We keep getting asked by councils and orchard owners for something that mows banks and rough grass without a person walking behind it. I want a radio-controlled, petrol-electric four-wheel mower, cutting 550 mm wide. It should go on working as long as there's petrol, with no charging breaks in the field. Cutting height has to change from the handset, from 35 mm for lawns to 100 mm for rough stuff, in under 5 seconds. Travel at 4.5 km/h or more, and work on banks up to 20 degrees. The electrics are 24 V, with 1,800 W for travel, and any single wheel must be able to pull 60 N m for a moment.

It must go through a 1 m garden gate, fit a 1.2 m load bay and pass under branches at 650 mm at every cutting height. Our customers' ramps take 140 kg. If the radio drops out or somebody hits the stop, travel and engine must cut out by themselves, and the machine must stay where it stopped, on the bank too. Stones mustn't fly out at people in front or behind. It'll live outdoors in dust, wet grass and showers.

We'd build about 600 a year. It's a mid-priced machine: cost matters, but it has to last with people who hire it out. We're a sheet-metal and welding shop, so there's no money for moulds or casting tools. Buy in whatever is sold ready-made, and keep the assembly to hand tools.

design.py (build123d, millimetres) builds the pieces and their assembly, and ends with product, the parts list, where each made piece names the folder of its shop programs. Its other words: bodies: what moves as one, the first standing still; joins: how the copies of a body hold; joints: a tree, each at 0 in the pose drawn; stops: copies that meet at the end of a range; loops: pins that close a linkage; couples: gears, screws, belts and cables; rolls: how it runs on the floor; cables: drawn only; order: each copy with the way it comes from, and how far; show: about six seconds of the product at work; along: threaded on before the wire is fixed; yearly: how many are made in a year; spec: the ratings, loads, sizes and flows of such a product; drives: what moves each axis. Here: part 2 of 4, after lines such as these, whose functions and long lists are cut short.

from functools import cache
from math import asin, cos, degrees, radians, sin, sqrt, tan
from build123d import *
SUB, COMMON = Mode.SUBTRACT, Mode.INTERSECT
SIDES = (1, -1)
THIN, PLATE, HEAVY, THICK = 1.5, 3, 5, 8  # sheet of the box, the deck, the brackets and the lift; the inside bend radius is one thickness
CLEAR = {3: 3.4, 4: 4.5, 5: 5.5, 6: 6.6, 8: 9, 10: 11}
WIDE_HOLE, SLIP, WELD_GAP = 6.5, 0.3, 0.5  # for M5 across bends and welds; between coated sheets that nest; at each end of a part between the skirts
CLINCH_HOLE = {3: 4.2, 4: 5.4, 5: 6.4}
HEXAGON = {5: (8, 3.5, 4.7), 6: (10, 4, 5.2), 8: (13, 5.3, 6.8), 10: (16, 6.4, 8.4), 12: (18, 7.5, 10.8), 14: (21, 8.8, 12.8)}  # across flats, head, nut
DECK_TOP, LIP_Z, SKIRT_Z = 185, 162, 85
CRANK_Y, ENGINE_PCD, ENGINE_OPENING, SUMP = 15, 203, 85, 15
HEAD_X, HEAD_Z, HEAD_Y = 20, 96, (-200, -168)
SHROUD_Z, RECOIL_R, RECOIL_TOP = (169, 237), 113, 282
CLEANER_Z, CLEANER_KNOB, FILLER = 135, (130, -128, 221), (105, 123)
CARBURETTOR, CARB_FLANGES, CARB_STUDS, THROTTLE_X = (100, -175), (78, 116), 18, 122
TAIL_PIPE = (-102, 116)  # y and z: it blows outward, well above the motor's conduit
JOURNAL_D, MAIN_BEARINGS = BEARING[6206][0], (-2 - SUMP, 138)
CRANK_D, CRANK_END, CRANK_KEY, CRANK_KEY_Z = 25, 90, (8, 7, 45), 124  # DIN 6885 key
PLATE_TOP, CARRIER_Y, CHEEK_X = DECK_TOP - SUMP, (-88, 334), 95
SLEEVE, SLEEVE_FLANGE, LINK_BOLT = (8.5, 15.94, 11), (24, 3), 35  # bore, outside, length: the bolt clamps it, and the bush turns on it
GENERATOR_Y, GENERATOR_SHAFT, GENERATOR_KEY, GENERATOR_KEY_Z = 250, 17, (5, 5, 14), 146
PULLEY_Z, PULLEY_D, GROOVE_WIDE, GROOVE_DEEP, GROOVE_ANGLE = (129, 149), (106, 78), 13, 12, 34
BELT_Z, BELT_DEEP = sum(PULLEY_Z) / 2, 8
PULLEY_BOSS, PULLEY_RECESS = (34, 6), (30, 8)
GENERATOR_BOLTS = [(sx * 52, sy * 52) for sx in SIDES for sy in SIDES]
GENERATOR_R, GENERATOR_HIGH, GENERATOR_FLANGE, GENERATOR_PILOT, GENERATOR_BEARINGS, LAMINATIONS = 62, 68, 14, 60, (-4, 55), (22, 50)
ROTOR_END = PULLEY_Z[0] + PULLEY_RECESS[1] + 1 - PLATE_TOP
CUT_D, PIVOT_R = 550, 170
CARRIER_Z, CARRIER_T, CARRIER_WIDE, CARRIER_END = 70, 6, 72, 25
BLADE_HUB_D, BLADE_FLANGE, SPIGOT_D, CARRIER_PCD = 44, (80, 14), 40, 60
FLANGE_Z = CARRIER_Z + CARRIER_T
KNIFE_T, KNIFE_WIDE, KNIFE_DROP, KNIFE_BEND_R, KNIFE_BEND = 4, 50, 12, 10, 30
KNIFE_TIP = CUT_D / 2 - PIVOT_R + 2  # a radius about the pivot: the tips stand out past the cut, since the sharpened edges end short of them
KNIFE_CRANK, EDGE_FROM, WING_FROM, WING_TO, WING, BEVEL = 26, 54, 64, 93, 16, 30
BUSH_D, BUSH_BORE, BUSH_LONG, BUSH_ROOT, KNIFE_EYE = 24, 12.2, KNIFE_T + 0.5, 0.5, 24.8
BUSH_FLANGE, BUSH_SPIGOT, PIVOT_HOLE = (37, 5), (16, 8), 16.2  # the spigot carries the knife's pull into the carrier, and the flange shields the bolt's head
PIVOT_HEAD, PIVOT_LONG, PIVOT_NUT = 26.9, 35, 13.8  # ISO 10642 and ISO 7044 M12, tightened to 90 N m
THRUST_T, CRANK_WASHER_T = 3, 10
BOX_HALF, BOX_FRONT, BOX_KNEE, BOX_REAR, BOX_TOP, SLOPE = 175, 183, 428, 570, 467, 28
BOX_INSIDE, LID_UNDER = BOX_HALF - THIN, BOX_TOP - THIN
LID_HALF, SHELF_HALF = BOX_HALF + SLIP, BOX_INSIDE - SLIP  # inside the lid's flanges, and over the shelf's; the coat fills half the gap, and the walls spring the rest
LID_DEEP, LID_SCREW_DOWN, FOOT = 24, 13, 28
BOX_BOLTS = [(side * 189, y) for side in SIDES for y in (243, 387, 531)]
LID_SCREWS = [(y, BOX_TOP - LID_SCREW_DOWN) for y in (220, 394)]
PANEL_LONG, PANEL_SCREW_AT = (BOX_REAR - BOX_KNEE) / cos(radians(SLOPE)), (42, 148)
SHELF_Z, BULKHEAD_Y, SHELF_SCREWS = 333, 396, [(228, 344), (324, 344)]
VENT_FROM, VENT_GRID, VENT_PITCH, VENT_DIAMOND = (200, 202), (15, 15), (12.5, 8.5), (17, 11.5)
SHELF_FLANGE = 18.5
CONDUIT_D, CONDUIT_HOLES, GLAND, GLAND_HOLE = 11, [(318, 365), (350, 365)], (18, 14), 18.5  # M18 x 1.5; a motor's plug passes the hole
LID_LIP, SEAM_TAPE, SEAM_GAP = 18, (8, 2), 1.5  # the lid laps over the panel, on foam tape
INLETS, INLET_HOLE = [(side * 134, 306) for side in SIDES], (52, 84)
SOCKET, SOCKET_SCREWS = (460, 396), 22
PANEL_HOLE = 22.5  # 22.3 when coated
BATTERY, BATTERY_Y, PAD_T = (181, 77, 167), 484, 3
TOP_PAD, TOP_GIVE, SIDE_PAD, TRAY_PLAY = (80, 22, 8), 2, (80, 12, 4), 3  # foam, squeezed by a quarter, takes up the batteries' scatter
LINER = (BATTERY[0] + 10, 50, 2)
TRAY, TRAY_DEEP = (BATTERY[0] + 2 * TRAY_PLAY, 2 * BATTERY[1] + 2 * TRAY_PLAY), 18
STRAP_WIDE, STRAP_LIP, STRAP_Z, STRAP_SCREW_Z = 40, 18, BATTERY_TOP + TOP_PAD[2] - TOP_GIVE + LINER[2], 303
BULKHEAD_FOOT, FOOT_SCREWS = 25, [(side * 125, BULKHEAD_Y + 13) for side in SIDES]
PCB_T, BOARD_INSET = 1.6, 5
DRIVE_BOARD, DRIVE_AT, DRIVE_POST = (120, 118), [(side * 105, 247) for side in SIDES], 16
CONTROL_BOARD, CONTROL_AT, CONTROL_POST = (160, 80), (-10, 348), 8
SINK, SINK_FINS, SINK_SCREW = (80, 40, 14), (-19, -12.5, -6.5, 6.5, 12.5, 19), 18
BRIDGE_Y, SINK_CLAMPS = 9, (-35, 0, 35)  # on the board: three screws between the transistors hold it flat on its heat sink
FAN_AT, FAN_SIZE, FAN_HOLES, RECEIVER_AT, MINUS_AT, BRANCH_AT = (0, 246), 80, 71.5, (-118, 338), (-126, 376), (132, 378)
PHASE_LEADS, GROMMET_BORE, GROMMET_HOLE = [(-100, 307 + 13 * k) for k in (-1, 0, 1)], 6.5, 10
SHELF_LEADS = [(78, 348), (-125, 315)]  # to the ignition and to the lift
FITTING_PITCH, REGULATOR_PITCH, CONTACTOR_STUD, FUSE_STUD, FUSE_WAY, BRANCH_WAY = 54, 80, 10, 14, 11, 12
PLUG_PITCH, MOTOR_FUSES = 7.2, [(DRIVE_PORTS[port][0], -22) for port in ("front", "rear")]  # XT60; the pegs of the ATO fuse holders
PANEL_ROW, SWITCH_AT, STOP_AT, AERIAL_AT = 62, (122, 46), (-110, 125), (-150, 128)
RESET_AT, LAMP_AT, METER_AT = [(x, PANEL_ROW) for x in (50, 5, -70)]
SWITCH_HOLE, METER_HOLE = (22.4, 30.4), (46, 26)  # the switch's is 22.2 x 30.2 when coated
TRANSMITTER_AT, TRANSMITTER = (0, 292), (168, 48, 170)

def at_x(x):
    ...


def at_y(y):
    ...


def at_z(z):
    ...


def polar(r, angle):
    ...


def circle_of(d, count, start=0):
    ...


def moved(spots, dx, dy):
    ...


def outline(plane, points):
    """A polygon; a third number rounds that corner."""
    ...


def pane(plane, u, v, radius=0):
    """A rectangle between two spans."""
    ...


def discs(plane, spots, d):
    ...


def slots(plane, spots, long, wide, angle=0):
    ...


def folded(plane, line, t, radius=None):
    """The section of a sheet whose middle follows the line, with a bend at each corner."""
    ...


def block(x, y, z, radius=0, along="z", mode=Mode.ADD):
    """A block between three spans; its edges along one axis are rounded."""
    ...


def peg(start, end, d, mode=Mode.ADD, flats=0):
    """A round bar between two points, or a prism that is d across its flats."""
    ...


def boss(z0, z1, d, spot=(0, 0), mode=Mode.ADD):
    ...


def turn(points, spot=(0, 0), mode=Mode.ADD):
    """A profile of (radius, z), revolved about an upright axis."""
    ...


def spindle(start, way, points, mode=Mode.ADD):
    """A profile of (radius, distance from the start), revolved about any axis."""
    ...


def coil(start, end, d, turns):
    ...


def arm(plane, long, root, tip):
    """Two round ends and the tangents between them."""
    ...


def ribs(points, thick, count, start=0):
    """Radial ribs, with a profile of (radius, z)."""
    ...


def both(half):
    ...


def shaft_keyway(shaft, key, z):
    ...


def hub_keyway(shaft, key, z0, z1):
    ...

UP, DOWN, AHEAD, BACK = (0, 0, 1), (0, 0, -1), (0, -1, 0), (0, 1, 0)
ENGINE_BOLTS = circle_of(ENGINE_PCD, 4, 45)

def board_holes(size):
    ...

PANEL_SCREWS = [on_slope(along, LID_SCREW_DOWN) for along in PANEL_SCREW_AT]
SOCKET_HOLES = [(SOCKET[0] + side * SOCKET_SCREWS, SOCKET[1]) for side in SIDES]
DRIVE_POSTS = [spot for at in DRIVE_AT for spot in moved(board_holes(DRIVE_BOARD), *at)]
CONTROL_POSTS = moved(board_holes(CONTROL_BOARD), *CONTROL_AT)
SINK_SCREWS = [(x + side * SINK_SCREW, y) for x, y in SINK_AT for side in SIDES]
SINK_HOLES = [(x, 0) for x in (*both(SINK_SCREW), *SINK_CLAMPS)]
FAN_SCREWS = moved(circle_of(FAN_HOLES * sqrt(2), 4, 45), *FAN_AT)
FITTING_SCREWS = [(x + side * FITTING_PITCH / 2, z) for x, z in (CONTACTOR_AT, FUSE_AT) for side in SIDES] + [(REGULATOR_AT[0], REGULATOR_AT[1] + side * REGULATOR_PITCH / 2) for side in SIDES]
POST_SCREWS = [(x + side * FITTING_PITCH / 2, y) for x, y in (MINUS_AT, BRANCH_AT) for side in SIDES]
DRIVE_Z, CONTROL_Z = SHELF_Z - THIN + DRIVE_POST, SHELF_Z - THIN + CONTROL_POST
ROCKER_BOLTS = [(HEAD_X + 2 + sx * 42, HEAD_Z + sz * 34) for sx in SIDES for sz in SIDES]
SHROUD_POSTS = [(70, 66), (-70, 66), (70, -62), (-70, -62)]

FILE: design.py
def make_crankcase():
    face, back = HEAD_Y
    across = HEAD_X - 55, HEAD_X + 54
    with BuildPart() as part:
        turn([(0, -SUMP - 8), (38, -SUMP - 8), (42, -SUMP), (90, -SUMP, 6), (97, 36), (103, 36), (103, 44), (0, 44)])
        boss(-SUMP, 10, 26, ENGINE_BOLTS)
        ribs([(80, -SUMP), (94, -SUMP), (102, 37), (80, 37)], 4, 8, 22.5)
        block(both(84), (-80, 88), (44, 150), 40)
        boss(150, 160, 76)
        peg((HEAD_X, -60, HEAD_Z), (HEAD_X, back, HEAD_Z), 84)
        for k in range(8):  # cooling fins
            block(across, (back + 7 + 10 * k, back + 10 + 10 * k), (HEAD_Z - 50, HEAD_Z + 54), 18, "y")
        block(across, HEAD_Y, (HEAD_Z - 52, SHROUD_Z[0] - 3), 12, "y")
        block((HEAD_X - 45, HEAD_X + 49), (face - 14, face), (HEAD_Z - 38, HEAD_Z + 38), 14, "y")
        extrude(discs(at_y(face), ROCKER_BOLTS, 17), 14)
        extrude(outline(at_y(face + 14), [(2, 137), (36, 137), (30, 148), (19, 153), (8, 148)]), 14, mode=SUB)
        for x in (HEAD_X - 36, HEAD_X + 34):  # head bolts
            peg((x, face, HEAD_Z + 56), (x, face - 2, HEAD_Z + 56), 19)
            peg((x, face - 2, HEAD_Z + 56), (x, face - 9, HEAD_Z + 56), 12, flats=6)
        boss(MAIN_BEARINGS[0] + 16, 138, 144, mode=SUB)
        peg((HEAD_X, -50, HEAD_Z), (HEAD_X, back, HEAD_Z), 70, SUB)
        boss(-SUMP - 8, 160, 47, mode=SUB)
        boss(MAIN_BEARINGS[0], MAIN_BEARINGS[1] + 16, 62, mode=SUB)
        boss(-SUMP, 18 - SUMP, 8, ENGINE_BOLTS, SUB)  # M8
    return part.part


def make_crankshaft():
    end, shoulder, r, journal = CRANK_END - DECK_TOP, PULLEY_Z[1] - DECK_TOP, CRANK_D / 2 - 0.02, JOURNAL_D / 2 - 0.02
    with BuildPart() as part:
        turn([(0, end), (r - 1, end), (r, end + 1), (r, shoulder), (journal, shoulder), (journal, 14.2 - SUMP), (22, 14.2 - SUMP), (22, 66), (0, 66)])
        turn([(0, 126), (22, 126), (22, 137.8), (journal, 137.8), (journal, 164), (84, 164), (84, 196), (30, 202), (30, 246), (0, 246)])  # flywheel and starter cup
        for z in (66, 110):  # webs and crank pin
            extrude(outline(at_z(z), [(-22, -48, 20), (22, -48, 20), (56, 30, 14), (0, 62, 50), (-56, 30, 14)]), 16)
        boss(82, 110, 30, (0, -27))
        ribs([(52, 195), (83, 195), (83, 220), (60, 222)], 2, 16)  # fan
        shaft_keyway(CRANK_D, CRANK_KEY, CRANK_KEY_Z - DECK_TOP)
        boss(end, end + 30, 10, mode=SUB)  # M10
    return part.part


def make_valve_cover():
    face = HEAD_Y[0] - 14
    with BuildPart() as part:
        extrude(pane(at_y(face), (HEAD_X - 39, HEAD_X + 39), (HEAD_Z - 33, HEAD_Z + 35), 17), 23, taper=4)
        fillet(part.edges().group_by(Axis.Y)[0], 5)
        block((HEAD_X - 45, HEAD_X + 49), (face - 3, face), (HEAD_Z - 38, HEAD_Z + 38), 14, "y")
        extrude(discs(at_y(face), ROCKER_BOLTS, 17), 3)
        for x, z in ROCKER_BOLTS:
            peg((x, face - 3, z), (x, face - 4.5, z), 13)
            peg((x, face - 4.5, z), (x, face - 10, z), 9, flats=6)
        extrude(outline(at_y(face - 20), [(HEAD_X + 12, HEAD_Z - 34), (HEAD_X + 40, HEAD_Z - 34), (HEAD_X + 40, HEAD_Z - 18)]), 4, mode=SUB)
        block((HEAD_X - 33, HEAD_X + 33), (face - 18, face), (HEAD_Z - 27, HEAD_Z + 29), 14, "y", SUB)
    return part.part


def shroud_side(lift=0.0):
    """The shroud's line from the side, from its nose up to the starter's seat."""
    low, top = SHROUD_Z
    with BuildSketch(at_x(0)) as side:
        with BuildLine():
            ThreePointArc((-240, 197 + lift), (-165, 221 + lift), (-70, top + lift))
            Polyline((-70, top + lift), (130, top + lift), (130, low), (-240, low), (-240, 197 + lift))
        make_face()
    return side.sketch


SHROUD_PLAN = [(-80, -235, 12), (86, -235, 14), (88, -175, 100), (116, -50, 100), (123, 20, 100), (119, 72, 14), (62, 104, 40), (0, 126, 100), (-85, 100, 60),
               (-125, 20, 100), (-112, -100, 200)]


def make_fan_shroud():
    low, top = SHROUD_Z
    with BuildPart() as crest:  # the raised, arrow-shaped panel
        extrude(outline(at_z(190), [(-52, -218, 8), (58, -218, 8), (70, -150), (66, -96), (44, -108), (4, -190, 4), (-40, -110), (-72, -92), (-70, -150)]), 50, taper=8)
        extrude(shroud_side(4), 130, both=True, mode=COMMON)
    with BuildPart() as room:
        extrude(outline(at_z(low), [(x * 0.93, y * 0.97 if y < 0 else y * 0.93, r) for x, y, r in SHROUD_PLAN]), top - low)
        extrude(shroud_side(-5), 130, both=True, mode=COMMON)
    with BuildPart() as part:
        extrude(outline(at_z(low), SHROUD_PLAN), top - low + 1)
        extrude(shroud_side(), 130, both=True, mode=COMMON)
        chamfer([e for e in part.edges() if min(v.Z for v in e.vertices()) > low + 1 and abs((e @ 0).X - (e @ 1).X) < 150], 6)
        add(crest.part)
        add(room.part, mode=SUB)
        boss(150, top - 3, 10, SHROUD_POSTS)
        boss(top - 10, top + 5, 170, mode=SUB)
        boss(top, top + 6, 2 * RECOIL_R + 1, mode=SUB)
    return part.part


@cache
def make_recoil_starter():
    seat, top, pockets = SHROUD_Z[1], RECOIL_TOP, circle_of(2 * RECOIL_R - 18, 6, -90)
    with BuildPart() as column:  # air slots in the cone
        for k in range(5):
            revolve(pane(Plane.XZ, (76, 112), (seat + 6.5 + 6 * k, seat + 10.8 + 6 * k)), Axis.Z, 9)
    with BuildPart() as crown:  # and in the top
        for r in (46, 53, 60):
            revolve(pane(Plane.XZ, (r, r + 4), (top - 5, top + 1)), Axis.Z, 22)
    with BuildPart() as part:
        turn([(0, top), (74, top - 1, 10), (82, top - 8), (106, seat + 4), (RECOIL_R, seat + 4, 1.5), (RECOIL_R, seat), (105, seat), (80, top - 10),
              (72, top - 4), (0, top - 4)])
        turn([(0, top - 4), (14, top - 4), (14, top - 14), (66, top - 14), (66, top - 30), (0, top - 30)])  # rope reel
        boss(seat + 4, seat + 18, 15, pockets, SUB)
        boss(seat, seat + 4, 17, pockets)
        peg((*polar(74, 135), top - 14), (*polar(100, 135), top - 4), 18)  # rope guide
        add([Rot(0, 0, -80.25 + 60 * k + 10.5 * j) * column.part for k in range(6) for j in range(4)] + [Rot(0, 0, 90 + 26 * k) * crown.part for k in range(7)], mode=SUB)
    return part.part


def make_starter_nut():
    with BuildPart() as part:
        boss(0, 1.5, 13)
        peg((0, 0, 1.5), (0, 0, 6.5), 10, flats=6)
        turn([(0, 6.5), (4, 6.5), (4, 11, 3), (0, 11)])
    return part.part


def make_starter_grip():
    with BuildPart() as part:
        extrude(outline(at_x(-82), [(46, 278, 3), (44, 294, 4), (68, 306, 5), (122, 278, 5), (114, 266, 4), (84, 273), (70, 268), (62, 278)]), 20)
        fillet(part.edges().group_by(Axis.X)[0] + part.edges().group_by(Axis.X)[-1], 2.5)
        add(make_recoil_starter(), mode=SUB)
    return part.part


def cleaner_plan(z, grow=0):
    return outline(at_z(z), [(91 - grow, -222 - grow, 18), (162 + grow, -222 - grow, 42), (165 + grow, -52 + grow, 16), (120 - grow, -52 + grow, 14), (92 - grow, -176, 60)])


def make_air_cleaner():
    with BuildPart() as part:
        extrude(cleaner_plan(CLEANER_Z + 13), 80)
        extrude(outline(at_x(80), [(-240, 100), (-240, 196), (-120, 221, 200), (-40, 223), (-40, 100)]), 100, mode=COMMON)
        crown = part.edges().filter_by(lambda edge: min(v.Z for v in edge.vertices()) > 190)
        fillet(crown - crown.filter_by(Axis.X).filter_by(lambda edge: edge.length > 30), 11)
        extrude(cleaner_plan(CLEANER_Z + 7, 2), 6)
        boss(CLEANER_KNOB[2] - 10, CLEANER_KNOB[2], 30, CLEANER_KNOB[:2])
        extrude(cleaner_plan(CLEANER_Z + 7, -3), 46, mode=SUB)
    return part.part


def make_cleaner_base():
    with BuildPart() as part:
        extrude(cleaner_plan(CLEANER_Z, 3), 7)
        extrude(outline(at_x(122), [(-166, CLEANER_Z), (-166, 72, 14), (-122, 72, 18), (-112, CLEANER_Z)]), 24)  # intake elbow
        peg((122, -190, HEAD_Z), (144, -190, HEAD_Z), 12)
        extrude(outline(at_x(122), [(-192, HEAD_Z - 5), (-192, HEAD_Z + 5), (-160, HEAD_Z + 14), (-160, HEAD_Z - 20)]), 8)
        block((120, 156), (-180, -85), (CLEANER_Z + 7, CLEANER_Z + 48), 16)  # filter element
    return part.part


def make_cleaner_knob():
    with BuildPart() as part:
        boss(0, 4, 30)
        turn([(0, 4), (22, 4), (22, 14, 3), (0, 15)])
        boss(4, 16, 9, circle_of(49, 8), SUB)
    return part.part


def carb_flange(x, thick, grow=0):
    """A lozenge round the bore and the two studs."""
    y, tip, crown = CARBURETTOR[1], CARB_STUDS + 13 + grow, 21 + grow
    extrude(outline(at_x(x), [(y - tip, HEAD_Z, 6), (y, HEAD_Z - crown, 14), (y + tip, HEAD_Z, 6), (y, HEAD_Z + crown, 14)]), thick)


@cache
def make_carburettor():
    (x, y), (inner, outer) = CARBURETTOR, CARB_FLANGES
    with BuildPart() as part:
        spindle((inner, y, HEAD_Z), (1, 0, 0), [(0, 0), (13, 0), (13, 10, 8), (10.5, 20, 14), (14, 32, 8), (14, outer + 6 - inner), (0, outer + 6 - inner)])  # venturi
        carb_flange(inner, 5)
        carb_flange(outer, 6)
        extrude(discs(at_x(inner), [(y + side * CARB_STUDS, HEAD_Z) for side in SIDES], 6), outer - inner)  # studs
        turn([(0, 60), (24, 60, 1.5), (24, 64.5, 2), (19.5, 65.5, 2), (17.5, 84, 7), (0, 90)], CARBURETTOR)  # the float chamber's dome and rim
        extrude(outline(at_y(y - 6), [(x + 10, 64), (x + 22.5, 64), (outer + 3, 86), (x + 10, 86)]), 3)  # rib
        for start, way, d in (((x + 6, y - 12, 82), (0.3, -1, 0), 8), ((x + 12, y - 10, 73), (0.6, -1, 0), 6)):  # pilot screw and vent
            spindle(start, way, [(0, 0), (d / 2, 0), (d / 2, 12, 0.8), (d / 2 - 1.5, 12), (d / 2 - 1.5, 10.5), (0, 10.5)])
        spindle((x - 10, y - 8, 76), (-0.5, -1, 0), [(0, 0), (4.5, 0), (4.5, 14, 1), (2.5, 14), (2.5, 17), (3.2, 18), (2.5, 21), (0, 21)])  # fuel inlet
        turn([(0, HEAD_Z), (7, HEAD_Z), (5.5, HEAD_Z + 18, 1.5), (0, HEAD_Z + 18)], (x - 6, y))  # throttle spindle
        spindle((x + 4, y - 2, HEAD_Z + 12), AHEAD, [(0, 0), (6, 0), (7.5, 9), (7.5, 12, 1), (0, 12)])  # the idle screw's boss
        turn([(0, HEAD_Z), (4.5, HEAD_Z), (3.5, HEAD_Z + 17, 1), (0, HEAD_Z + 17)], (outer, y - 3))  # choke spindle, and its forked lever
        extrude(outline(at_y(y - 4), [(outer - 3, 106, 2), (outer + 5, 106, 2), (outer + 5, 121), (outer + 3, 121), (outer + 2, 113), (outer, 113), (outer - 1, 119),
                                      (outer - 3, 119)]), 4)
    return part.part


def make_float_bowl():
    x, y = CARBURETTOR
    with BuildPart() as part:
        turn([(0, 32), (10, 32, 6), (19.5, 37, 8), (20.5, 60), (0, 60)], CARBURETTOR)
        turn([(0, 35), (9, 35, 5), (18, 39.5, 7), (19.3, 60), (0, 60)], CARBURETTOR, SUB)
        peg((x, y, 28), (x, y, 32), 10, flats=6)
        start, way = Vector(x + 3, y - 16, 39), Vector(0.2, -1, -0.35).normalized()  # drain screw
        spindle(start, way, [(0, 0), (4, 0), (4, 4), (5.5, 4), (5.5, 5.5, 0.7), (0, 5.5)])
        peg(start + way * 5.5, start + way * 9.5, 7, flats=6)
    return part.part


def make_throttle_lever():  # with the idle screw that it rests on
    x, y = CARBURETTOR
    with BuildPart() as part:
        turn([(0, HEAD_Z + 18), (7, HEAD_Z + 18), (7, HEAD_Z + 27, 2), (0, HEAD_Z + 27)], (x - 6, y))
        extrude(arm(Plane(origin=(x - 6, y, HEAD_Z + 22), x_dir=(1, -1.3, 0), z_dir=UP), 19, 7, 4), 3)
        peg((x + 5, y - 16, HEAD_Z + 14), (x + 5, y - 16, HEAD_Z + 24), 4)
        spindle((x + 4, y - 14, HEAD_Z + 12), AHEAD, [(0, 0), (6.5, 0), (6.5, 6, 1.5), (4, 6), (3.5, 3.5), (0, 3.5)])
    return part.part


def make_insulator():  # the heat shield between head and carburettor, with the governor's link
    y, head = CARBURETTOR[1], HEAD_X + 54
    with BuildPart() as part:
        extrude(outline(at_x(head), [(y - 28, 82, 3), (y - 28, 101, 3), (y + 4, 116, 10), (y + 26, 104, 6), (y + 26, 67, 8), (y - 16, 67, 3), (y - 18, 80, 3)]), CARB_FLANGES[0] - head)
        peg((head + 2, y - 26, 98), (head + 7, y - 22, CLEANER_Z - 1), 2)
    return part.part


def make_muffler():
    with BuildPart() as part:
        block((-164, -98), (-222, -84), (44, 134), 12, "x")
        fillet(part.edges().group_by(Axis.X)[0] + part.edges().group_by(Axis.X)[-1], 6)
        block((-112, -109), (-226, -80), (40, 138), 15, "x")  # seam
        peg((-178, *TAIL_PIPE), (-160, *TAIL_PIPE), 16)
        peg((-178, *TAIL_PIPE), (-160, *TAIL_PIPE), 13, SUB)
        block((-160, -114), (-216, -90), (50, 128), 8, "x", SUB)
    return part.part


def make_exhaust_pipe():
    with BuildPart() as part:
        extrude(outline(at_x(-98), [(-222, 56, 8), (-200, 54, 10), (-168, 104, 10), (-196, 108, 12)]), 8)
        peg((-90, -186, 88), (HEAD_X - 55, -186, 88), 26)
        peg((-90, -208, 66), (-85, -208, 66), 10, flats=6)
    return part.part


def make_muffler_guard():
    with BuildPart() as part:
        extrude(outline(at_x(-172), [(-230, 34, 6), (-238, 70), (-238, 152, 20), (-70, 164, 20), (-70, 34, 12)]), 64)
        fillet(part.edges().group_by(Axis.X)[0], 5)
        extrude(pane(at_y(-230), (-178, -122), (66, 106), 6), 17, taper=10)
        extrude(outline(at_x(-170), [(-228.5, 36, 5), (-236, 70), (-236, 150, 18), (-72, 162, 18), (-72, 36, 10)]), 64, mode=SUB)
        extrude(outline(at_x(-110), [(-229, 36), (-229, 27, 2), (-214, 27, 2), (-206, 36)]), 2)  # fixing tab
        peg((-173, *TAIL_PIPE), (-169, *TAIL_PIPE), 24, SUB)  # the outlet and the fixings on this side
        for spot in ((-200, 66), (-200, 112), (-106, 66)):
            peg((-170, *spot), (-164, *spot), 14)
            peg((-176, *spot), (-172, *spot), 8, flats=6)
    return part.part


def make_plug_cap():
    foot, neck = Vector(-70, -222, 118), Vector(-42, -222, 148)
    with BuildPart() as part:
        peg(foot, neck, 20)
        peg(foot + (neck - foot) * 0.3, (HEAD_X - 52, -190, 112), 15)
        block((HEAD_X - 55, 0), (-215, -160), (80, 140), mode=SUB)
    return part.part


def make_plug_lead():
    foot, neck = Vector(-70, -222, 118), Vector(-42, -222, 148)
    with BuildPart() as part:
        peg(neck, neck + (neck - foot) * 0.3, 15)
        peg(neck, neck + (neck - foot) * 0.6, 8)
    return part.part


def make_fuel_tank():
    plan = [(143, 155, 24), (-112, 155, 24), (-112, 102, 12), (-70, 116, 40), (0, 131, 80), (64, 109, 30), (124, 77, 8), (143, 84, 8)]
    with BuildPart() as part:
        extrude(outline(at_z(87), plan), 137)
        fillet(part.edges().group_by(Axis.Z)[-1] + part.edges().group_by(Axis.Z)[0], 7)
        block(both(60), (88, 140), (92, 160), 10, "y")
        boss(220, 228, 46, FILLER)
        block((140, 145), (FILLER[1] + 4, FILLER[1] + 8), (92, 216))  # mould seam
        extrude(outline(at_z(91), [(139, 151, 21), (-108, 151, 21), (-108, 108, 9), (-70, 120, 40), (0, 135, 80), (66, 113, 30), (125, 83, 5), (139, 88, 5)]), 129, mode=SUB)
        boss(220, 228, 38, FILLER, SUB)
    return part.part


def make_fuel_cap():
    with BuildPart() as part:
        turn([(0, 0), (30, 0), (30, 5), (33, 6), (33, 24, 4), (0, 26)])
        boss(6, 27, 16, circle_of(78, 10), SUB)
    return part.part


@cache
def make_throttle_plate():
    """A pressed bracket with the speed lever on it, its stop screw and the cable's clamp."""
    x, t = THROTTLE_X, 1.5
    with BuildPart() as part:
        extrude(outline(at_x(x), [(-50, 48), (-50, 104), (-33, 106, 3), (-32, 88, 3), (4, 89, 6), (46, 84, 4), (60, 78, 6), (58, 56, 5), (62, 40, 5), (22, 42, 8), (-10, 40, 8)]), t)
        extrude(folded(at_z(48), [(x + t / 2, -40), (x + t / 2, -50), (x - 16, -50), (x - 16, -42)], t, 3), 60)  # the stiff front edge
        extrude(discs(at_y(-48), [(x - 8, 109)], 6), 4, mode=SUB)
        spindle((x - 17, -52, 88), AHEAD, [(2, -2), (5, -2), (5, 1.5, 1), (2, 1.5)])  # eye for the choke's wire
        for y in (-30, 10):  # feet on the crankcase
            extrude(folded(at_y(y + 14), [(84 + t / 2, 62), (84 + t / 2, 72), (x + t / 2, 72), (x + t / 2, 64)], t, 2), 14)
        lever = [(-30, 66, 6), (-33, 100, 8), (-28, 115, 10), (4, 120, 4), (11, 110, 3), (0, 94, 5), (8, 86, 4), (8, 58, 4), (-4, 50, 5), (-8, 64, 4)]
        extrude(outline(at_x(x + t), lever), t)  # speed lever
        spindle((x + t, -16, 107), (1, 0, 0), [(0, 0), (9, 0), (9, t), (7, t + 2, 2), (0, t + 2)])  # its emboss
        extrude(outline(at_x(x - 1), [(-19, 84, 1.5), (-3, 82, 1.5), (-11, 95, 1.5)]), 6, mode=SUB)
        extrude(folded(at_y(-2), [(x + t, 76), (x + t, 83), (x + 11, 83)], t), 26)  # its finger tab
        for y, z, d in ((-21, 73, 14), (-22, 52, 9), (51, 68, 11)):  # the lever's pivot, a fixing and the clamp's screw
            spindle((x, y, z), (1, 0, 0), [(0, 0), (d / 2, 0), (d / 2, 4.5, 1), (d / 3, 4.5), (d / 3, 9, 2.5), (0, 9.5)])
            block((x + 8, x + 10), (y - 0.6, y + 0.6), (z - d / 2, z + d / 2), mode=SUB)
        extrude(folded(at_z(58), [(x + t / 2, 20), (x + t / 2, 26), (x + 5, 30), (x + 5, 36), (x + t / 2, 40), (x + t / 2, 45)], t), 26)  # swage
        extrude(folded(at_y(56), [(x + t / 2, 74), (x + t / 2, 86), (x + 9, 84), (x + 9, 76)], t, 2), 14)  # cable clamp
        for y in (6, 46):  # ears of the stop screw
            extrude(outline(at_y(y), [(x, 43), (x + 11, 43, 4), (x + 11, 55, 4), (x, 55)]), t)
        spindle((x + 6, -4, 49), BACK, [(0, 0), (2, 0), (2, 50), (5, 50), (5, 55, 2.5), (0, 55.5)])
        coil((x + 6, 8, 49), (x + 6, 43, 49), 8, 14)
    return part.part


def make_governor_arm():  # with its link and the spring from the speed lever
    x = THROTTLE_X
    with BuildPart() as part:
        turn([(0, 112), (3, 112), (3, 126), (6, 127), (6, 128.5), (3.5, 129), (3.5, 144), (5, 144.5), (5, 147, 1), (1, 147), (1, 160), (0, 160)], (x - 1, 18))
        extrude(folded(at_x(x - 4), [(18, 124), (56, 103), (55, 74)], 2, 4), 4)
        extrude(folded(at_x(x - 2), [(10, 119), (17, 111), (30, 109)], 1.5, 3), 5)
        peg((x + 2, 21, 110), (x + 2.5, 13, 88), 1.4)
        peg((x + 2, 28, 109), (x + 6.5, 7, 80), 1.4)
        coil((x + 6.5, 7.5, 81), (x + 6.5, 2, 64), 6, 8)
        add(make_throttle_plate(), mode=SUB)
    return part.part


def make_oil_filler():
    with BuildPart() as part:
        turn([(0, 50), (11, 50), (11, 180), (17, 182), (17, 200, 3), (0, 200)], (-142, 20))
        peg((-142, 20, 62), (-84, 20, 62), 20)
    return part.part


# Belt drive and generator


def pulley(d, bore, hub=(0, 0), recess=(0, 0)):
    """The section of a V pulley, from its underside."""
    wide, r, a = PULLEY_Z[1] - PULLEY_Z[0], d / 2, bore / 2
    root = GROOVE_WIDE / 2 - GROOVE_DEEP * tan(radians(GROOVE_ANGLE / 2))
    groove = [(r, wide / 2 - GROOVE_WIDE / 2), (r - GROOVE_DEEP, wide / 2 - root), (r - GROOVE_DEEP, wide / 2 + root), (r, wide / 2 + GROOVE_WIDE / 2)]
    top = [(hub[0] / 2, wide), (hub[0] / 2, wide + hub[1] - 0.5), (hub[0] / 2 - 0.5, wide + hub[1])] if hub[0] else []
    under = [(a, recess[1]), (recess[0] / 2, recess[1]), (recess[0] / 2, 0)] if recess[0] else [(a, 0.5), (a + 0.5, 0)]
    return [*under, (r - 0.5, 0), (r, 0.5), *groove, (r, wide - 0.5), (r - 0.5, wide), *top, (a + 0.5, wide + hub[1]), (a, wide + hub[1] - 0.5)]


def make_engine_pulley():
    with BuildPart() as part:
        turn(pulley(PULLEY_D[0], CRANK_D))
        hub_keyway(CRANK_D, CRANK_KEY, 0, 30)
    return part.part


def make_generator_pulley():
    with BuildPart() as part:
        turn(pulley(PULLEY_D[1], GENERATOR_SHAFT, PULLEY_BOSS, PULLEY_RECESS))
        hub_keyway(GENERATOR_SHAFT, GENERATOR_KEY, 0, 30)
    return part.part


def make_belt():
    """About the crankshaft, flush with both pulleys."""
    span, (big, small) = GENERATOR_Y - CRANK_Y, [d / 2 for d in PULLEY_D]
    lean, inner = degrees(asin((big - small) / span)), GROOVE_WIDE / 2 - BELT_DEEP * tan(radians(GROOVE_ANGLE / 2))
    (x0, y0), (x1, y1) = polar(big, lean), moved([polar(small, lean)], 0, span)[0]
    with BuildPart() as part:
        with BuildLine() as path:
            Line((x0, y0), (x1, y1))
            ThreePointArc((x1, y1), (0, span + small), (-x1, y1))
            Line((-x1, y1), (-x0, y0))
            ThreePointArc((-x0, y0), (0, -big), (x0, y0))
        section = [(big, -GROOVE_WIDE / 2), (big, GROOVE_WIDE / 2), (big - BELT_DEEP, inner), (big - BELT_DEEP, -inner)]
        sweep(outline(Plane.XZ.rotated((0, 0, lean)), section), path.wire())
    return part.part


def make_generator():
    r, top, (low, high), (lower, upper) = GENERATOR_R, GENERATOR_HIGH, LAMINATIONS, GENERATOR_BEARINGS
    with BuildPart() as part:
        block(both(r + 1), both(r + 1), (0, GENERATOR_FLANGE), 11)
        turn([(0, -6), (GENERATOR_PILOT / 2, -6), (GENERATOR_PILOT / 2, 0), (r, 0), (r, top, 6), (0, top)])
        block(both(14), (r - 4, r + 11), (38, 62), 3, "y")  # lead outlet
        turn([(0, -6), (12, -6), (12, lower), (23.5, lower), (23.5, 10), (55.5, 10), (55.5, low), (57, low), (57, high), (55.5, high), (55.5, top - 5),
              (21, top - 5), (21, upper), (16, upper), (16, top - 3), (0, top - 3)], mode=SUB)  # the end shields clamp the stator
        for d, count in ((56, 12), (76, 16), (96, 20)):  # air holes
            boss(top - 5, top, 6, circle_of(d, count), SUB)
        boss(0, GENERATOR_FLANGE, 8, GENERATOR_BOLTS, SUB)  # M8
    return part.part


def make_generator_stator():
    low, high = LAMINATIONS
    with BuildPart() as part:
        turn([(42.5, low), (45, low), (45, low - 10, 4), (55, low - 10, 4), (55, low), (57, low), (57, high), (55, high), (55, high + 10, 4), (45, high + 10, 4), (45, high), (42.5, high)])
    return part.part


def make_generator_rotor():
    end, shoulder, r = ROTOR_END, PULLEY_Z[1] + PULLEY_BOSS[1] - PLATE_TOP, GENERATOR_SHAFT / 2 - 0.02
    (low, high), upper = LAMINATIONS, GENERATOR_BEARINGS[1]
    with BuildPart() as part:
        turn([(0, end), (r - 0.5, end), (r, end + 0.5), (r, shoulder), (9.98, shoulder), (9.98, 10.1), (14, 10.1), (14, low), (42, low), (42, high), (11, high), (11, upper - 0.1),
              (7.48, upper - 0.1), (7.48, upper + 9), (0, upper + 9)])
        shaft_keyway(GENERATOR_SHAFT, GENERATOR_KEY, GENERATOR_KEY_Z - PLATE_TOP)
        boss(end, end + 20, 6, mode=SUB)  # M6
    return part.part


# Cutter


def make_blade_hub():
    """From the underside of its flange."""
    top, end, bore, (flange, thick) = PULLEY_Z[0] - FLANGE_Z, CARRIER_Z - FLANGE_Z, CRANK_D / 2, BLADE_FLANGE
    with BuildPart() as part:
        turn([(bore + 0.5, end), (SPIGOT_D / 2 - 0.5, end), (SPIGOT_D / 2, end + 0.5), (SPIGOT_D / 2, 0), (flange / 2 - 0.5, 0), (flange / 2, 0.5),
              (flange / 2, thick - 0.5), (flange / 2 - 0.5, thick),
              (BLADE_HUB_D / 2, thick, 2), (BLADE_HUB_D / 2, top - 0.5), (BLADE_HUB_D / 2 - 0.5, top), (bore + 0.5, top), (bore, top - 0.5), (bore, end + 0.5)])
        hub_keyway(CRANK_D, CRANK_KEY, end, top)
        boss(0, thick, 8, circle_of(CARRIER_PCD, 4, 45), SUB)  # M8
    return part.part


def make_knife_carrier():
    end, half, waist = PIVOT_R + CARRIER_END, CARRIER_WIDE / 2, BLADE_FLANGE[0] / 2 + 4
    with BuildPart() as part:
        extrude(outline(Plane.XY, [(end, -half, 20), (end, half, 20), (0, waist, 200), (-end, half, 20), (-end, -half, 20), (0, -waist, 200)]), CARRIER_T)
        boss(0, CARRIER_T, SPIGOT_D + 0.4, mode=SUB)
        boss(0, CARRIER_T, CLEAR[8], circle_of(CARRIER_PCD, 4, 45), SUB)
        boss(0, CARRIER_T, PIVOT_HOLE, circle_of(2 * PIVOT_R, 2), SUB)
    return part.part


def make_crank_washer():  # it bridges the hub's bore under the bolt's 40 kN, and bears too far out to turn with the bolt
    with BuildPart() as part:
        boss(0, CRANK_WASHER_T, SPIGOT_D - 2)
        boss(0, CRANK_WASHER_T, CLEAR[10], mode=SUB)
    return part.part


def knife_blank():
    """About its pivot: cranked down, the trailing edge raised to lift the grass."""
    half, root, blade = KNIFE_WIDE / 2, KNIFE_T / 2, KNIFE_T / 2 - KNIFE_DROP
    knee = half + (KNIFE_BEND_R + KNIFE_T / 2) * tan(radians(KNIFE_BEND / 2))
    with BuildPart() as part:
        extrude(folded(at_y(0), [(0, root), (KNIFE_CRANK, root), (KNIFE_CRANK + KNIFE_DROP / tan(radians(KNIFE_BEND)), blade), (KNIFE_TIP, blade)], KNIFE_T,
                       KNIFE_BEND_R), half, both=True)
        extrude(outline(Plane.XY, [(0, -half), (0, half), (-half + 2, half, 20), (-half + 2, -half, 20)]), KNIFE_T)
        extrude(folded(at_x(WING_FROM), [(0, blade), (knee, blade), *moved([polar(WING + knee - half, KNIFE_BEND)], knee, blade)], KNIFE_T, KNIFE_BEND_R),
                WING_TO - WING_FROM)
        extrude(outline(at_z(-KNIFE_DROP), [(KNIFE_TIP, 0), (KNIFE_TIP, half), (WING_TO, half)]), KNIFE_T, mode=SUB)  # the tip falls back to the wing
        boss(-KNIFE_DROP, KNIFE_T, 2 * KNIFE_TIP, mode=COMMON)
        boss(0, KNIFE_T, KNIFE_EYE, mode=SUB)
        boss(-KNIFE_DROP, KNIFE_T - KNIFE_DROP, 2 * KNIFE_T, (WING_FROM - KNIFE_T, half), SUB)  # a round relief at the wing's root
    return part.part


def make_knife():
    half = KNIFE_WIDE / 2
    with BuildPart() as part:
        add(knife_blank())
        extrude(outline(at_x(EDGE_FROM), [(-half, -KNIFE_DROP), (-half + KNIFE_T / tan(radians(BEVEL)), KNIFE_T - KNIFE_DROP), (-half, KNIFE_T - KNIFE_DROP)]),
                KNIFE_TIP - EDGE_FROM, mode=SUB)
    return part.part


def make_pivot_bush():
    """From the face that the knife lies on."""
    (flange, thick), (spigot, long), bore = BUSH_FLANGE, BUSH_SPIGOT, BUSH_BORE / 2
    top = BUSH_LONG + long
    with BuildPart() as part:
        turn([(PIVOT_HEAD / 2, -thick), (flange / 2 - 2, -thick), (flange / 2, 2 - thick), (flange / 2, 0), (BUSH_D / 2, 0, BUSH_ROOT), (BUSH_D / 2, BUSH_LONG),
              (spigot / 2, BUSH_LONG, BUSH_ROOT), (spigot / 2, top - 0.5), (spigot / 2 - 0.5, top), (bore, top), (bore, PIVOT_HEAD / 2 - bore - thick)])
    return part.part


# The box


def wall_top(y):
    """The walls' upper edge, clear of the bends of lid and panel."""
    return min(LID_UNDER - THIN, LID_UNDER - (y - BOX_KNEE) * tan(radians(SLOPE)) - 2 * THIN / cos(radians(SLOPE)))


def vent_spots():
    """A field of diamonds with rounded upper corners."""
    (columns, rows), (du, dv) = VENT_GRID, VENT_PITCH
    return [(VENT_FROM[0] + i * du, VENT_FROM[1] + j * dv) for i in range(columns) for j in range(rows) if (i + j) % 2 == 0 and min(i, columns - 1 - i) + rows - 1 - j > 1]

def box_side(socket):
    """The left wall, with its foot."""
    wall, foot = BOX_HALF - THIN / 2, DECK_TOP + THIN / 2
    with BuildPart() as part:
        extrude(folded(at_y(BOX_REAR), [(wall, BOX_TOP), (wall, foot), (BOX_HALF + FOOT, foot)], THIN), BOX_REAR - BOX_FRONT)
        knee = BOX_KNEE + (THIN - 2 * THIN / cos(radians(SLOPE))) / tan(radians(SLOPE))
        extrude(outline(at_x(0), [(BOX_FRONT, DECK_TOP), (BOX_FRONT, wall_top(knee)), (knee, wall_top(knee)), (BOX_REAR, wall_top(BOX_REAR)),
                                  (BOX_REAR, DECK_TOP)]), 2 * BOX_HALF, mode=COMMON)
        fillet(part.edges().filter_by(Axis.Z).group_by(Axis.X)[-1], 12)
        boss(DECK_TOP, DECK_TOP + THIN, CLEAR[8], [spot for spot in BOX_BOLTS if spot[0] > 0], SUB)
        with BuildSketch(at_x(BOX_INSIDE)):
            u, v = VENT_DIAMOND[0] / 2, VENT_DIAMOND[1] / 2
            with Locations(*vent_spots()):
                Polygon((u, 0), (0, v), (-u, 0), (0, -v), align=None)
            for spots, d in ((LID_SCREWS + PANEL_SCREWS, CLINCH_HOLE[5]), (SHELF_SCREWS + [(BATTERY_Y, STRAP_SCREW_Z)], WIDE_HOLE), (CONDUIT_HOLES, GLAND_HOLE),
                             *([([SOCKET], PANEL_HOLE), (SOCKET_HOLES, CLINCH_HOLE[4])] if socket else [])):
                with Locations(*spots):
                    Circle(d / 2)
        extrude(amount=THIN, mode=SUB)
    return part.part


def make_left_wall():
    return box_side(socket=True)


def make_right_wall():
    with BuildPart() as part:
        add(box_side(socket=False))
        mirror(about=Plane.YZ, mode=Mode.REPLACE)
    return part.part


def make_front_wall():
    with BuildPart() as part:
        block(both(BOX_INSIDE), (BOX_FRONT, BOX_FRONT + THIN), (SHELF_Z - THIN, wall_top(BOX_FRONT)))
    return part.part


def make_rear_wall():
    with BuildPart() as part:
        block(both(BOX_INSIDE), (BOX_REAR - THIN, BOX_REAR), (DECK_TOP + SLIP, wall_top(BOX_REAR)))
        with BuildSketch(at_y(BOX_REAR)):
            with Locations(*INLETS):
                Rectangle(*INLET_HOLE)
        extrude(amount=THIN, mode=SUB)
    return part.part


def make_air_inlet():  # its louvres shed the rain, and its mat keeps the chaff from the boards
    x, y = INLET_HOLE[0] / 2 - 0.2, INLET_HOLE[1] / 2 - 0.2
    with BuildPart() as part:
        block(both(x + 5), both(y + 5), (0, 10), 4)
        block(both(x), both(y), (-10, 0))
        block(both(x - 3), both(y - 3), (-10, 10), mode=SUB)
        for k in range(7):
            top = y - 3 - 11 * k
            extrude(outline(at_x(0), [(top, 1), (top + 1.5, 1), (top - 7.5, 10), (top - 9, 10)]), x - 2, both=True)
        for v in (-20, 0, 20):  # bars behind the mat
            block(both(x - 2), (v - 1, v + 1), (-10, -8))
        for side in SIDES:  # spring catches
            block(sorted((side * (x - 1), side * (x - 2))), both(9), (-10, 0), mode=SUB)
            extrude(outline(at_y(4), [(side * x, -THIN), (side * (x + 0.7), -THIN), (side * x, -7)]), 8)
    return part.part


def make_filter_mat():
    with BuildPart() as part:
        block(both(INLET_HOLE[0] / 2 - 3.2), both(INLET_HOLE[1] / 2 - 3.2), (-8, 1))
    return part.part


def lid_seam(z, gap):
    """Y of the mitre between the flanges of lid and panel."""
    return BOX_KNEE - (LID_UNDER - z) * tan(radians(SLOPE / 2)) + gap


def make_lid():
    front = BOX_FRONT - SLIP - THIN
    x, y, z, low, bend = LID_HALF + THIN / 2, front + THIN / 2, BOX_TOP - THIN / 2, BOX_TOP - LID_DEEP, BOX_TOP - 2 * THIN
    with BuildPart() as part:
        extrude(folded(at_y(BOX_KNEE - 1), [(-x, low), (-x, z), (x, z), (x, low)], THIN), BOX_KNEE - 1 - front - 2 * THIN)
        knee = BOX_KNEE + SEAM_GAP / sin(radians(SLOPE)) + THIN / 2 * tan(radians(SLOPE / 2))
        extrude(folded(at_x(0), [(y, low), (y, z), (knee, z), *moved([polar(LID_LIP, -SLOPE)], knee, z)], THIN), LID_HALF - THIN, both=True)
        block(both(LID_HALF - 0.3), (front, front + THIN), (low, bend))
        for start in (-LID_HALF - THIN, LID_HALF):
            extrude(pane(at_x(start), (front, BOX_KNEE - 1), (low, bend)), THIN)
            extrude(outline(at_x(start), [(BOX_KNEE - 1, bend), (lid_seam(low, -0.6), low), (BOX_KNEE, low), (BOX_KNEE, bend)]), THIN, mode=SUB)
        extrude(discs(at_x(0), LID_SCREWS, WIDE_HOLE), 2 * BOX_HALF, both=True, mode=SUB)
    return part.part


def make_seam_tape():  # in the panel's plane
    with BuildPart() as part:
        block(both(LID_HALF - THIN), (LID_LIP - SEAM_TAPE[0], LID_LIP), (0, SEAM_TAPE[1]))
    return part.part


def make_panel():
    """The sloping cover, in its own plane: Y runs down the slope. Its tab lies under the lid."""
    x, z, end = LID_HALF + THIN / 2, -THIN / 2, PANEL_LONG + 2.6
    mitre = LID_DEEP * tan(radians(SLOPE / 2))
    with BuildPart() as part:
        extrude(folded(at_y(end - 2.5), [(-x, -LID_DEEP), (-x, z), (x, z), (x, -LID_DEEP)], THIN), end - 4.5)
        for start in (-LID_HALF - THIN, LID_HALF):
            extrude(outline(at_x(start), [(2, -2 * THIN), (mitre + 0.6, -LID_DEEP), (0, -LID_DEEP), (0, -2 * THIN)]), THIN, mode=SUB)
        knee = THIN / 2 * tan(radians(SLOPE / 2))
        line = [*moved([polar(16, 180 + SLOPE)], knee, z), (knee, z), (end - THIN / 2, z), *moved([polar(20, SLOPE - 90)], end - THIN / 2, z)]
        extrude(folded(at_x(0), line, THIN), LID_HALF - THIN, both=True)
        for side in SIDES:  # the tab passes between the walls
            block(sorted((side * (BOX_INSIDE - 1), side * BOX_HALF)), (-20, 1.5), (-LID_DEEP, 1), mode=SUB)
        extrude(discs(at_x(0), [(along, -LID_SCREW_DOWN) for along in PANEL_SCREW_AT], WIDE_HOLE), 2 * BOX_HALF, both=True, mode=SUB)
        boss(-THIN, 0, PANEL_HOLE, [STOP_AT, RESET_AT, LAMP_AT], SUB)
        boss(-THIN, 0, CLEAR[6], AERIAL_AT, SUB)
        for (u, v), (long, wide) in ((SWITCH_AT, SWITCH_HOLE), (METER_AT, METER_HOLE)):
            block((u - long / 2, u + long / 2), (v - wide / 2, v + wide / 2), (-THIN, 0), mode=SUB)
    return part.part


def make_shelf():  # carries the electrics and walls generator and lift off
    x, z, low, front = SHELF_HALF - THIN / 2, SHELF_Z - THIN / 2, SHELF_Z - THIN, BOX_FRONT + 2 * THIN
    wall, foot = BULKHEAD_Y - THIN / 2, DECK_TOP + THIN / 2
    with BuildPart() as part:
        extrude(folded(at_y(BULKHEAD_Y - 2 * THIN), [(-x, SHELF_Z + SHELF_FLANGE), (-x, z), (x, z), (x, SHELF_Z + SHELF_FLANGE)], THIN), BULKHEAD_Y - 2 * THIN - front)
        extrude(folded(at_x(0), [(front, z), (wall, z), (wall, foot), (BULKHEAD_Y + BULKHEAD_FOOT, foot)], THIN), SHELF_HALF - 2 * THIN, both=True)
        block(both(TRAY[0] / 2 + 6), (BULKHEAD_Y - THIN, BULKHEAD_Y + BULKHEAD_FOOT), (DECK_TOP, DECK_TOP + 2 * THIN), mode=SUB)  # a foot on each side of the battery tray
        boss(DECK_TOP, DECK_TOP + THIN, CLINCH_HOLE[5], FOOT_SCREWS, SUB)
        extrude(discs(at_x(0), SHELF_SCREWS, CLINCH_HOLE[5]), BOX_HALF, both=True, mode=SUB)
        boss(low, SHELF_Z, CLINCH_HOLE[3], DRIVE_POSTS + CONTROL_POSTS, SUB)
        boss(low, SHELF_Z, CLEAR[3], SINK_SCREWS, SUB)
        boss(low, SHELF_Z, CLINCH_HOLE[4], FAN_SCREWS, SUB)
        boss(low, SHELF_Z, CLINCH_HOLE[5], POST_SCREWS, SUB)
        boss(low, SHELF_Z, 8, moved([(0, 0)] + circle_of(24, 6) + circle_of(46, 12) + circle_of(68, 18), *FAN_AT), SUB)
        boss(low, SHELF_Z, GROMMET_HOLE, SHELF_LEADS, SUB)
        extrude(discs(at_y(BULKHEAD_Y), FITTING_SCREWS, CLINCH_HOLE[5]), THIN, mode=SUB)
        extrude(discs(at_y(BULKHEAD_Y), PHASE_LEADS, GROMMET_HOLE), THIN, mode=SUB)
    return part.part


def make_battery_strap():  # a channel, with a leg at each wall
    x, y, z, lip = SHELF_HALF - PLATE / 2, STRAP_WIDE / 2 - PLATE / 2, STRAP_Z + PLATE / 2, STRAP_Z + STRAP_LIP
    with BuildPart() as part:
        extrude(folded(at_y(0), [(-x, STRAP_SCREW_Z - 13), (-x, z), (x, z), (x, STRAP_SCREW_Z - 13)], PLATE), STRAP_WIDE / 2 - 2 * PLATE, both=True)
        extrude(folded(at_x(0), [(-y, lip), (-y, z), (y, z), (y, lip)], PLATE), SHELF_HALF - 20, both=True)
        fillet(part.edges().filter_by(Axis.Y).group_by(Axis.Z)[-1], 6)
        extrude(discs(at_x(0), [(0, STRAP_SCREW_Z)], CLINCH_HOLE[5]), BOX_HALF, both=True, mode=SUB)
    return part.part


def make_tray_pad():
    with BuildPart() as part:
        block(both(TRAY[0] / 2 - 3), both(TRAY[1] / 2 - 3), (0, PAD_T), 6)
    return part.part


def make_strap_liner():  # it keeps the strap off the posts of a battery that stands the wrong way round
    with BuildPart() as part:
        block(both(LINER[0] / 2), both(LINER[1] / 2), (0, LINER[2]), 6)
    return part.part


def make_strap_pad():
    with BuildPart() as part:
        block(both(TOP_PAD[0] / 2), both(TOP_PAD[1] / 2), (0, TOP_PAD[2]), 4)
    return part.part


def make_side_pad():
    with BuildPart() as part:
        block(both(SIDE_PAD[0] / 2), both(SIDE_PAD[1] / 2), (0, SIDE_PAD[2]), 3)
    return part.part


# Electrics


def bare_board(size):
    with BuildPart() as part:
        block(both(size[0] / 2), both(size[1] / 2), (0, PCB_T), 3)
        boss(0, PCB_T, 3.2, board_holes(size), SUB)
    return part.part


def make_drive_board():
    with BuildPart() as part:
        add(bare_board(DRIVE_BOARD))
        boss(0, PCB_T, 3.2, [(x, BRIDGE_Y) for x in SINK_CLAMPS], SUB)
        boss(0, PCB_T, 2.4, MOTOR_FUSES, SUB)
    return part.part


def make_control_board():
    return bare_board(CONTROL_BOARD)


def sink_section():
    """A plate under the transistors, with a core for its screws and fins that reach down to the shelf."""
    _, wide, high = SINK
    points = [(wide / 2, high), (-wide / 2, high)]
    for y, half in sorted([(y, 1) for y in SINK_FINS] + [(0, 3)]):
        points += [(y - half, high - 4), (y - half, 0), (y + half, 0), (y + half, high - 4)]
    return [p for p in points if abs(p[0]) < wide / 2 or p[1] != high - 4]


def make_heat_sink():
    with BuildPart() as part:
        extrude(outline(at_x(0), sink_section()), SINK[0] / 2, both=True)
        boss(0, SINK[2], 3, SINK_HOLES, SUB)  # M3
    return part.part


def make_gap_pad():
    with BuildPart() as part:
        block(both(SINK[0] / 2), both(SINK[1] / 2), (0, DRIVE_Z - SHELF_Z - SINK[2]))
        boss(0, 1, CLEAR[3], [(x, 0) for x in SINK_CLAMPS], SUB)
    return part.part


BATTERY_POSTS = [(side * 77, -25) for side in SIDES]


def make_battery():
    long, wide, high = BATTERY
    with BuildPart() as part:
        block(both(long / 2 - 0.5), both(wide / 2 - 0.5), (0, high - 16), 4)
        block(both(long / 2), both(wide / 2), (high - 16, high), 4)
        boss(high, high + 3, 14, BATTERY_POSTS)
        for x, y in BATTERY_POSTS:
            peg((x, y, high + 3), (x, y, high + 7), 8, flats=6)
    return part.part


def make_fan():
    with BuildPart() as part:
        block(both(FAN_SIZE / 2), both(FAN_SIZE / 2), (0, 25), 4)
        boss(0, 25, FAN_SIZE - 4, mode=SUB)
        boss(0, 22, 32)
        for x, y in ((both(39), both(1.5)), (both(1.5), both(39))):
            block(x, y, (0, 3))
        for k in range(7):
            extrude(outline(Plane.YZ.offset(14).rotated((0, 0, 360 / 7 * k)), [(-7, 5), (-5.5, 5), (7, 21), (5.5, 21)]), 22)
        boss(0, 25, CLEAR[4], circle_of(FAN_HOLES * sqrt(2), 4, 45), SUB)
    return part.part


def fitting_foot(long, wide, pitch):
    block(both(long / 2), both(wide / 2), (0, 3), 4)
    boss(0, 3, CLEAR[5], [(side * pitch / 2, 0) for side in SIDES], SUB)


def studs(spots, z, d):
    for x, y in spots:
        peg((x, y, z), (x, y, z + HEXAGON[d][2]), HEXAGON[d][0], flats=6)
        boss(z, z + 14, d, (x, y))


def make_contactor():
    with BuildPart() as part:
        fitting_foot(68, 36, FITTING_PITCH)
        boss(3, 42, 36)
        block(both(19), both(20), (42, 64), 4)
        studs([(side * CONTACTOR_STUD, 0) for side in SIDES], 64, 6)
        for side in SIDES:
            block((side * 8 - 3, side * 8 + 3), (14, 26), (20, 21))
    return part.part


def make_fuse_holder():
    with BuildPart() as part:
        fitting_foot(68, 46, FITTING_PITCH)
        block(both(20), both(23), (3, 14), 3)
        block((-FUSE_STUD - 5, -FUSE_STUD + 5), both(FUSE_WAY), (14, 16))  # the bus bar, on the battery's side
        for y in both(FUSE_WAY):
            block(both(8), (y - 6, y + 6), (14, 21), 1)
            studs([(side * FUSE_STUD, y) for side in SIDES], 14, 5)
    return part.part


def make_branch_fuses():
    with BuildPart() as part:
        fitting_foot(68, 24, FITTING_PITCH)
        block(both(20), both(12), (3, 16), 3)
        studs([(0, 0)], 16, 5)
        for x in both(BRANCH_WAY):  # a blade fuse and its tag
            block((x - 2.5, x + 2.5), both(9.5), (16, 24), 1)
            block((x - 3.15, x + 3.15), (12, 20), (8, 8.8))
    return part.part


def make_minus_post():
    with BuildPart() as part:
        fitting_foot(68, 24, FITTING_PITCH)
        turn([(0, 3), (12, 3), (10, 16), (0, 16)])
        studs([(0, 0)], 16, 8)
    return part.part


def make_regulator():
    with BuildPart() as part:
        fitting_foot(94, 62, REGULATOR_PITCH)
        block(both(32), both(31), (3, 20), 3)
        for k in range(8):
            block(both(32), (-29 + 8 * k, -27 + 8 * k), (20, 34))
        block((20, 32), both(29), (20, 34))  # terminal box
    return part.part


def make_receiver():
    with BuildPart() as part:
        block(both(23), both(13), (0, 14), 3)
        block((12, 21), both(10), (8, 14), mode=SUB)
    return part.part


def panel_barrel(deep):
    """The M22 x 1 barrel of a panel fitting, with two tags."""
    boss(-12, 0, 22)
    boss(-deep, -12, 19)
    for side in SIDES:
        block((side * 5 - 0.4, side * 5 + 0.4), both(2.4), (-deep - 7, -deep))


def make_stop_button():
    with BuildPart() as part:
        panel_barrel(32)
        turn([(0, 0), (15, 0), (15, 9), (10, 10), (10, 22), (20, 23), (20, 32, 5), (0, 35)])
    return part.part


def make_reset_button():
    with BuildPart() as part:
        panel_barrel(26)
        turn([(0, 0), (12.5, 0), (12.5, 1.5), (10, 2.5), (8, 2.5), (8, 4, 1), (0, 4)])
    return part.part


def make_fault_lamp():
    with BuildPart() as part:
        panel_barrel(26)
        turn([(0, 0), (14, 0), (14, 10, 5), (0, 11)])
    return part.part


def make_main_switch():
    """A rocker sunk in a flat-topped guard, which keeps branches from working it."""
    x, y, high = SWITCH_HOLE[0] / 2 - 0.2, SWITCH_HOLE[1] / 2 - 0.2, 24
    with BuildPart() as part:
        extrude(pane(Plane.XY, both(20), both(21), 3), high, taper=5)
        fillet(part.edges().group_by(Axis.Z)[-1], 0.8)
        block(both(x), both(y), (high - 6, high), 1, mode=SUB)
        extrude(outline(at_x(0), [(1 - y, high - 7), (y - 1, high - 7), (y - 1, high - 4), (0, high - 3, 20), (1 - y, high + 1.5, 1)]), x - 1, both=True)
        block(both(x), both(y), (-16, 0))
        for side in SIDES:  # tags and spring catches
            block((side * 5 - 0.4, side * 5 + 0.4), both(2.4), (-23, -16))
            block(both(6), sorted((side * (y - 1), side * (y - 3))), (-14, 0), mode=SUB)
            extrude(outline(at_x(-4), [(side * y, -THIN), (side * (y + 0.7), -THIN), (side * y, -7)]), 8)
    return part.part


def make_battery_meter():
    long, wide = METER_HOLE[0] / 2 - 0.2, METER_HOLE[1] / 2 - 0.2
    with BuildPart() as part:
        block(both(long + 3), both(wide + 3), (0, 2.5), 2)
        block(both(long - 4), both(wide - 4), (2, 2.5), mode=SUB)
        block(both(long), both(wide), (-18, 0))
        for side in SIDES:  # spring catches
            block(sorted((side * (long - 1), side * (long - 3))), both(6), (-16, 0), mode=SUB)
            extrude(outline(at_y(4), [(side * long, -THIN), (side * (long + 0.7), -THIN), (side * long, -7)]), 8)
    return part.part


def make_aerial():
    with BuildPart() as part:
        turn([(0, -9), (3, -9), (3, 0), (5.5, 0), (5.5, 12), (4.5, 14), (4, 48, 3), (0, 48)])
    return part.part


def make_charging_socket():
    with BuildPart() as part:
        extrude(outline(Plane.XY, [(-SOCKET_SCREWS - 9, 0, 5), (-12, -17, 8), (12, -17, 8), (SOCKET_SCREWS + 9, 0, 5), (12, 17, 8), (-12, 17, 8)]), 3)
        block(both(14), (-15, 15), (3, 13), 5)  # flap
        peg((-12, 16, 11), (12, 16, 11), 7)
        boss(-18, 0, 22)
        boss(0, 3, CLEAR[4], [(side * SOCKET_SCREWS, 0) for side in SIDES], SUB)
    return part.part


def make_grommet():  # a flange on one side of the sheet, and a cone that is pushed through it
    bore, hole = GROMMET_BORE / 2, GROMMET_HOLE / 2
    flange, barb = hole + 1.2, hole + 0.6
    with BuildPart() as part:
        turn([(bore, 2), (flange, 2, 1), (flange, 0), (hole, 0), (hole, -THIN), (barb, -THIN), (barb, -THIN - 0.5), (hole - 0.5, -THIN - 3), (bore, -THIN - 3)])
    return part.part


def make_conduit_gland():  # it closes round the conduit, and two ribs in its bore lock in the corrugations
    bore, (d, long) = CONDUIT_D / 2, GLAND
    grip = [point for z in (4 - long, 6.5 - long) for point in ((bore, z), (bore - 0.7, z), (bore - 0.7, z + 1), (bore, z + 1))]
    with BuildPart() as part:
        turn([(bore, 2), (d / 2 + 2, 2, 1), (d / 2 + 2, 0), (d / 2, 0), (d / 2, 1 - long), (d / 2 - 1, -long), (bore, -long), *grip])
    return part.part




@cache
def make_transmitter():
    wide, deep, high = TRANSMITTER
    half = wide / 2

    def shell(inset):
        return mirrored_across([(half - 6 - inset, inset, 12), (half + 1 - inset, 70, 300), (half - 3 - inset, high - 16 - inset, 20), (30, high - inset, 80)])

    with BuildPart() as part:
        extrude(outline(at_y(deep), shell(0)), deep)
        fillet(part.edges().group_by(Axis.Y)[0] + part.edges().group_by(Axis.Y)[-1], 9)
        extrude(outline(at_y(deep / 2), shell(-1)) - outline(at_y(deep / 2), shell(0.8)), 0.8, mode=SUB)  # the seam between its halves
        extrude(outline(at_y(deep - 10), mirrored_across([(34, high - 10), (26, high + 11, 6)])), 22)  # aerial hump
        extrude(outline(at_y(1), mirrored_across([(24, 116, 9), (31, high - 6, 3)])), 4, taper=25)
        extrude(outline(at_y(1), mirrored_across([(38, 10, 8), (38, 86, 8), (20, 88), (16, 102, 5)])), 4, taper=25)  # battery cover
        block(both(8), (-4, 0), (92, 97), mode=SUB)
        for side in SIDES:
            extrude(slots(at_y(4), [(side * 68, 96)], 82, 14, 90), 7, taper=20)  # finger grips
            extrude(outline(at_x(side * 60 - 7), [(8, 0), (-12, 0, 2), (-2, 42), (8, 42)]), 14)  # feet
            peg((side * 52, 2, 126), (side * 52, -6, 146), 15)
            extrude(discs(at_y(1), [(side * (38 + 6 * i), 66 + 7 * j) for i in range(3) for j in range(7)], 2.2), 2, mode=SUB)
            extrude(discs(at_y(8), [(side * 66, high - 20), (side * 71, 16), (side * 60, 30)], 6), 20, mode=SUB)  # screw wells
            for k in range(5):
                block(sorted((side * (half - 2.5), side * (half + 2))), (16, deep - 12), (28 + 8 * k, 30 + 8 * k), mode=SUB)
            peg((side * 70, 32, high - 18), (side * 82, 32, high - 2), 5)  # switches
            peg((side * 42, deep - 1, 92), (side * 42, deep + 4, 92), 52)  # sticks
            peg((side * 42, deep, 92), (side * 42, deep + 26, 92), 7)
    return part.part


def mirrored_across(half):
    """An outline that is alike left and right."""
    return half + [(-p[0], *p[1:]) for p in half[::-1]]


def make_transmitter_handle():
    with BuildPart() as part:
        with BuildLine() as path:
            FilletPolyline((-52, -6, 146), (-49, -15, 170), (49, -15, 170), (52, -6, 146), radius=8)
        sweep(discs(Plane(origin=path.wire() @ 0, z_dir=path.wire() % 0), [(0, 0)], 4), path.wire())
        add(make_transmitter(), mode=SUB)
    return part.part


# Standard parts


def hexagon(flats, z0, z1):
    with BuildSketch(at_z(z0)) as sketch:
        RegularPolygon(flats / 2, 6, major_radius=False)
    extrude(sketch.sketch, z1 - z0)
    edge, corner = flats * 0.06, flats / sqrt(3) + 0.01
    turn([(0, z0), (flats / 2, z0), (corner, z0 + edge), (corner, z1 - edge), (flats / 2, z1), (0, z1)], mode=COMMON)


def shank(d, long):
    turn([(0, 0), (d / 2, 0), (d / 2, 0.5 - long), (d / 2 - 0.5, -long), (0, -long)])


@cache
def make_bolt(d, long):  # ISO 4017
    with BuildPart() as part:
        hexagon(HEXAGON[d][0], 0, HEXAGON[d][1])
        shank(d, long)
    return part.part


def make_link_bolt():  # ISO 7380 M8
    with BuildPart() as part:
        turn([(0, 0), (7, 0), (7, 0.7), (3.6, 4.4, 5.5), (0, 4.4)])
        shank(8, LINK_BOLT)
        peg((0, 0, 4.4), (0, 0, 1.6), 5, SUB, flats=6)
    return part.part
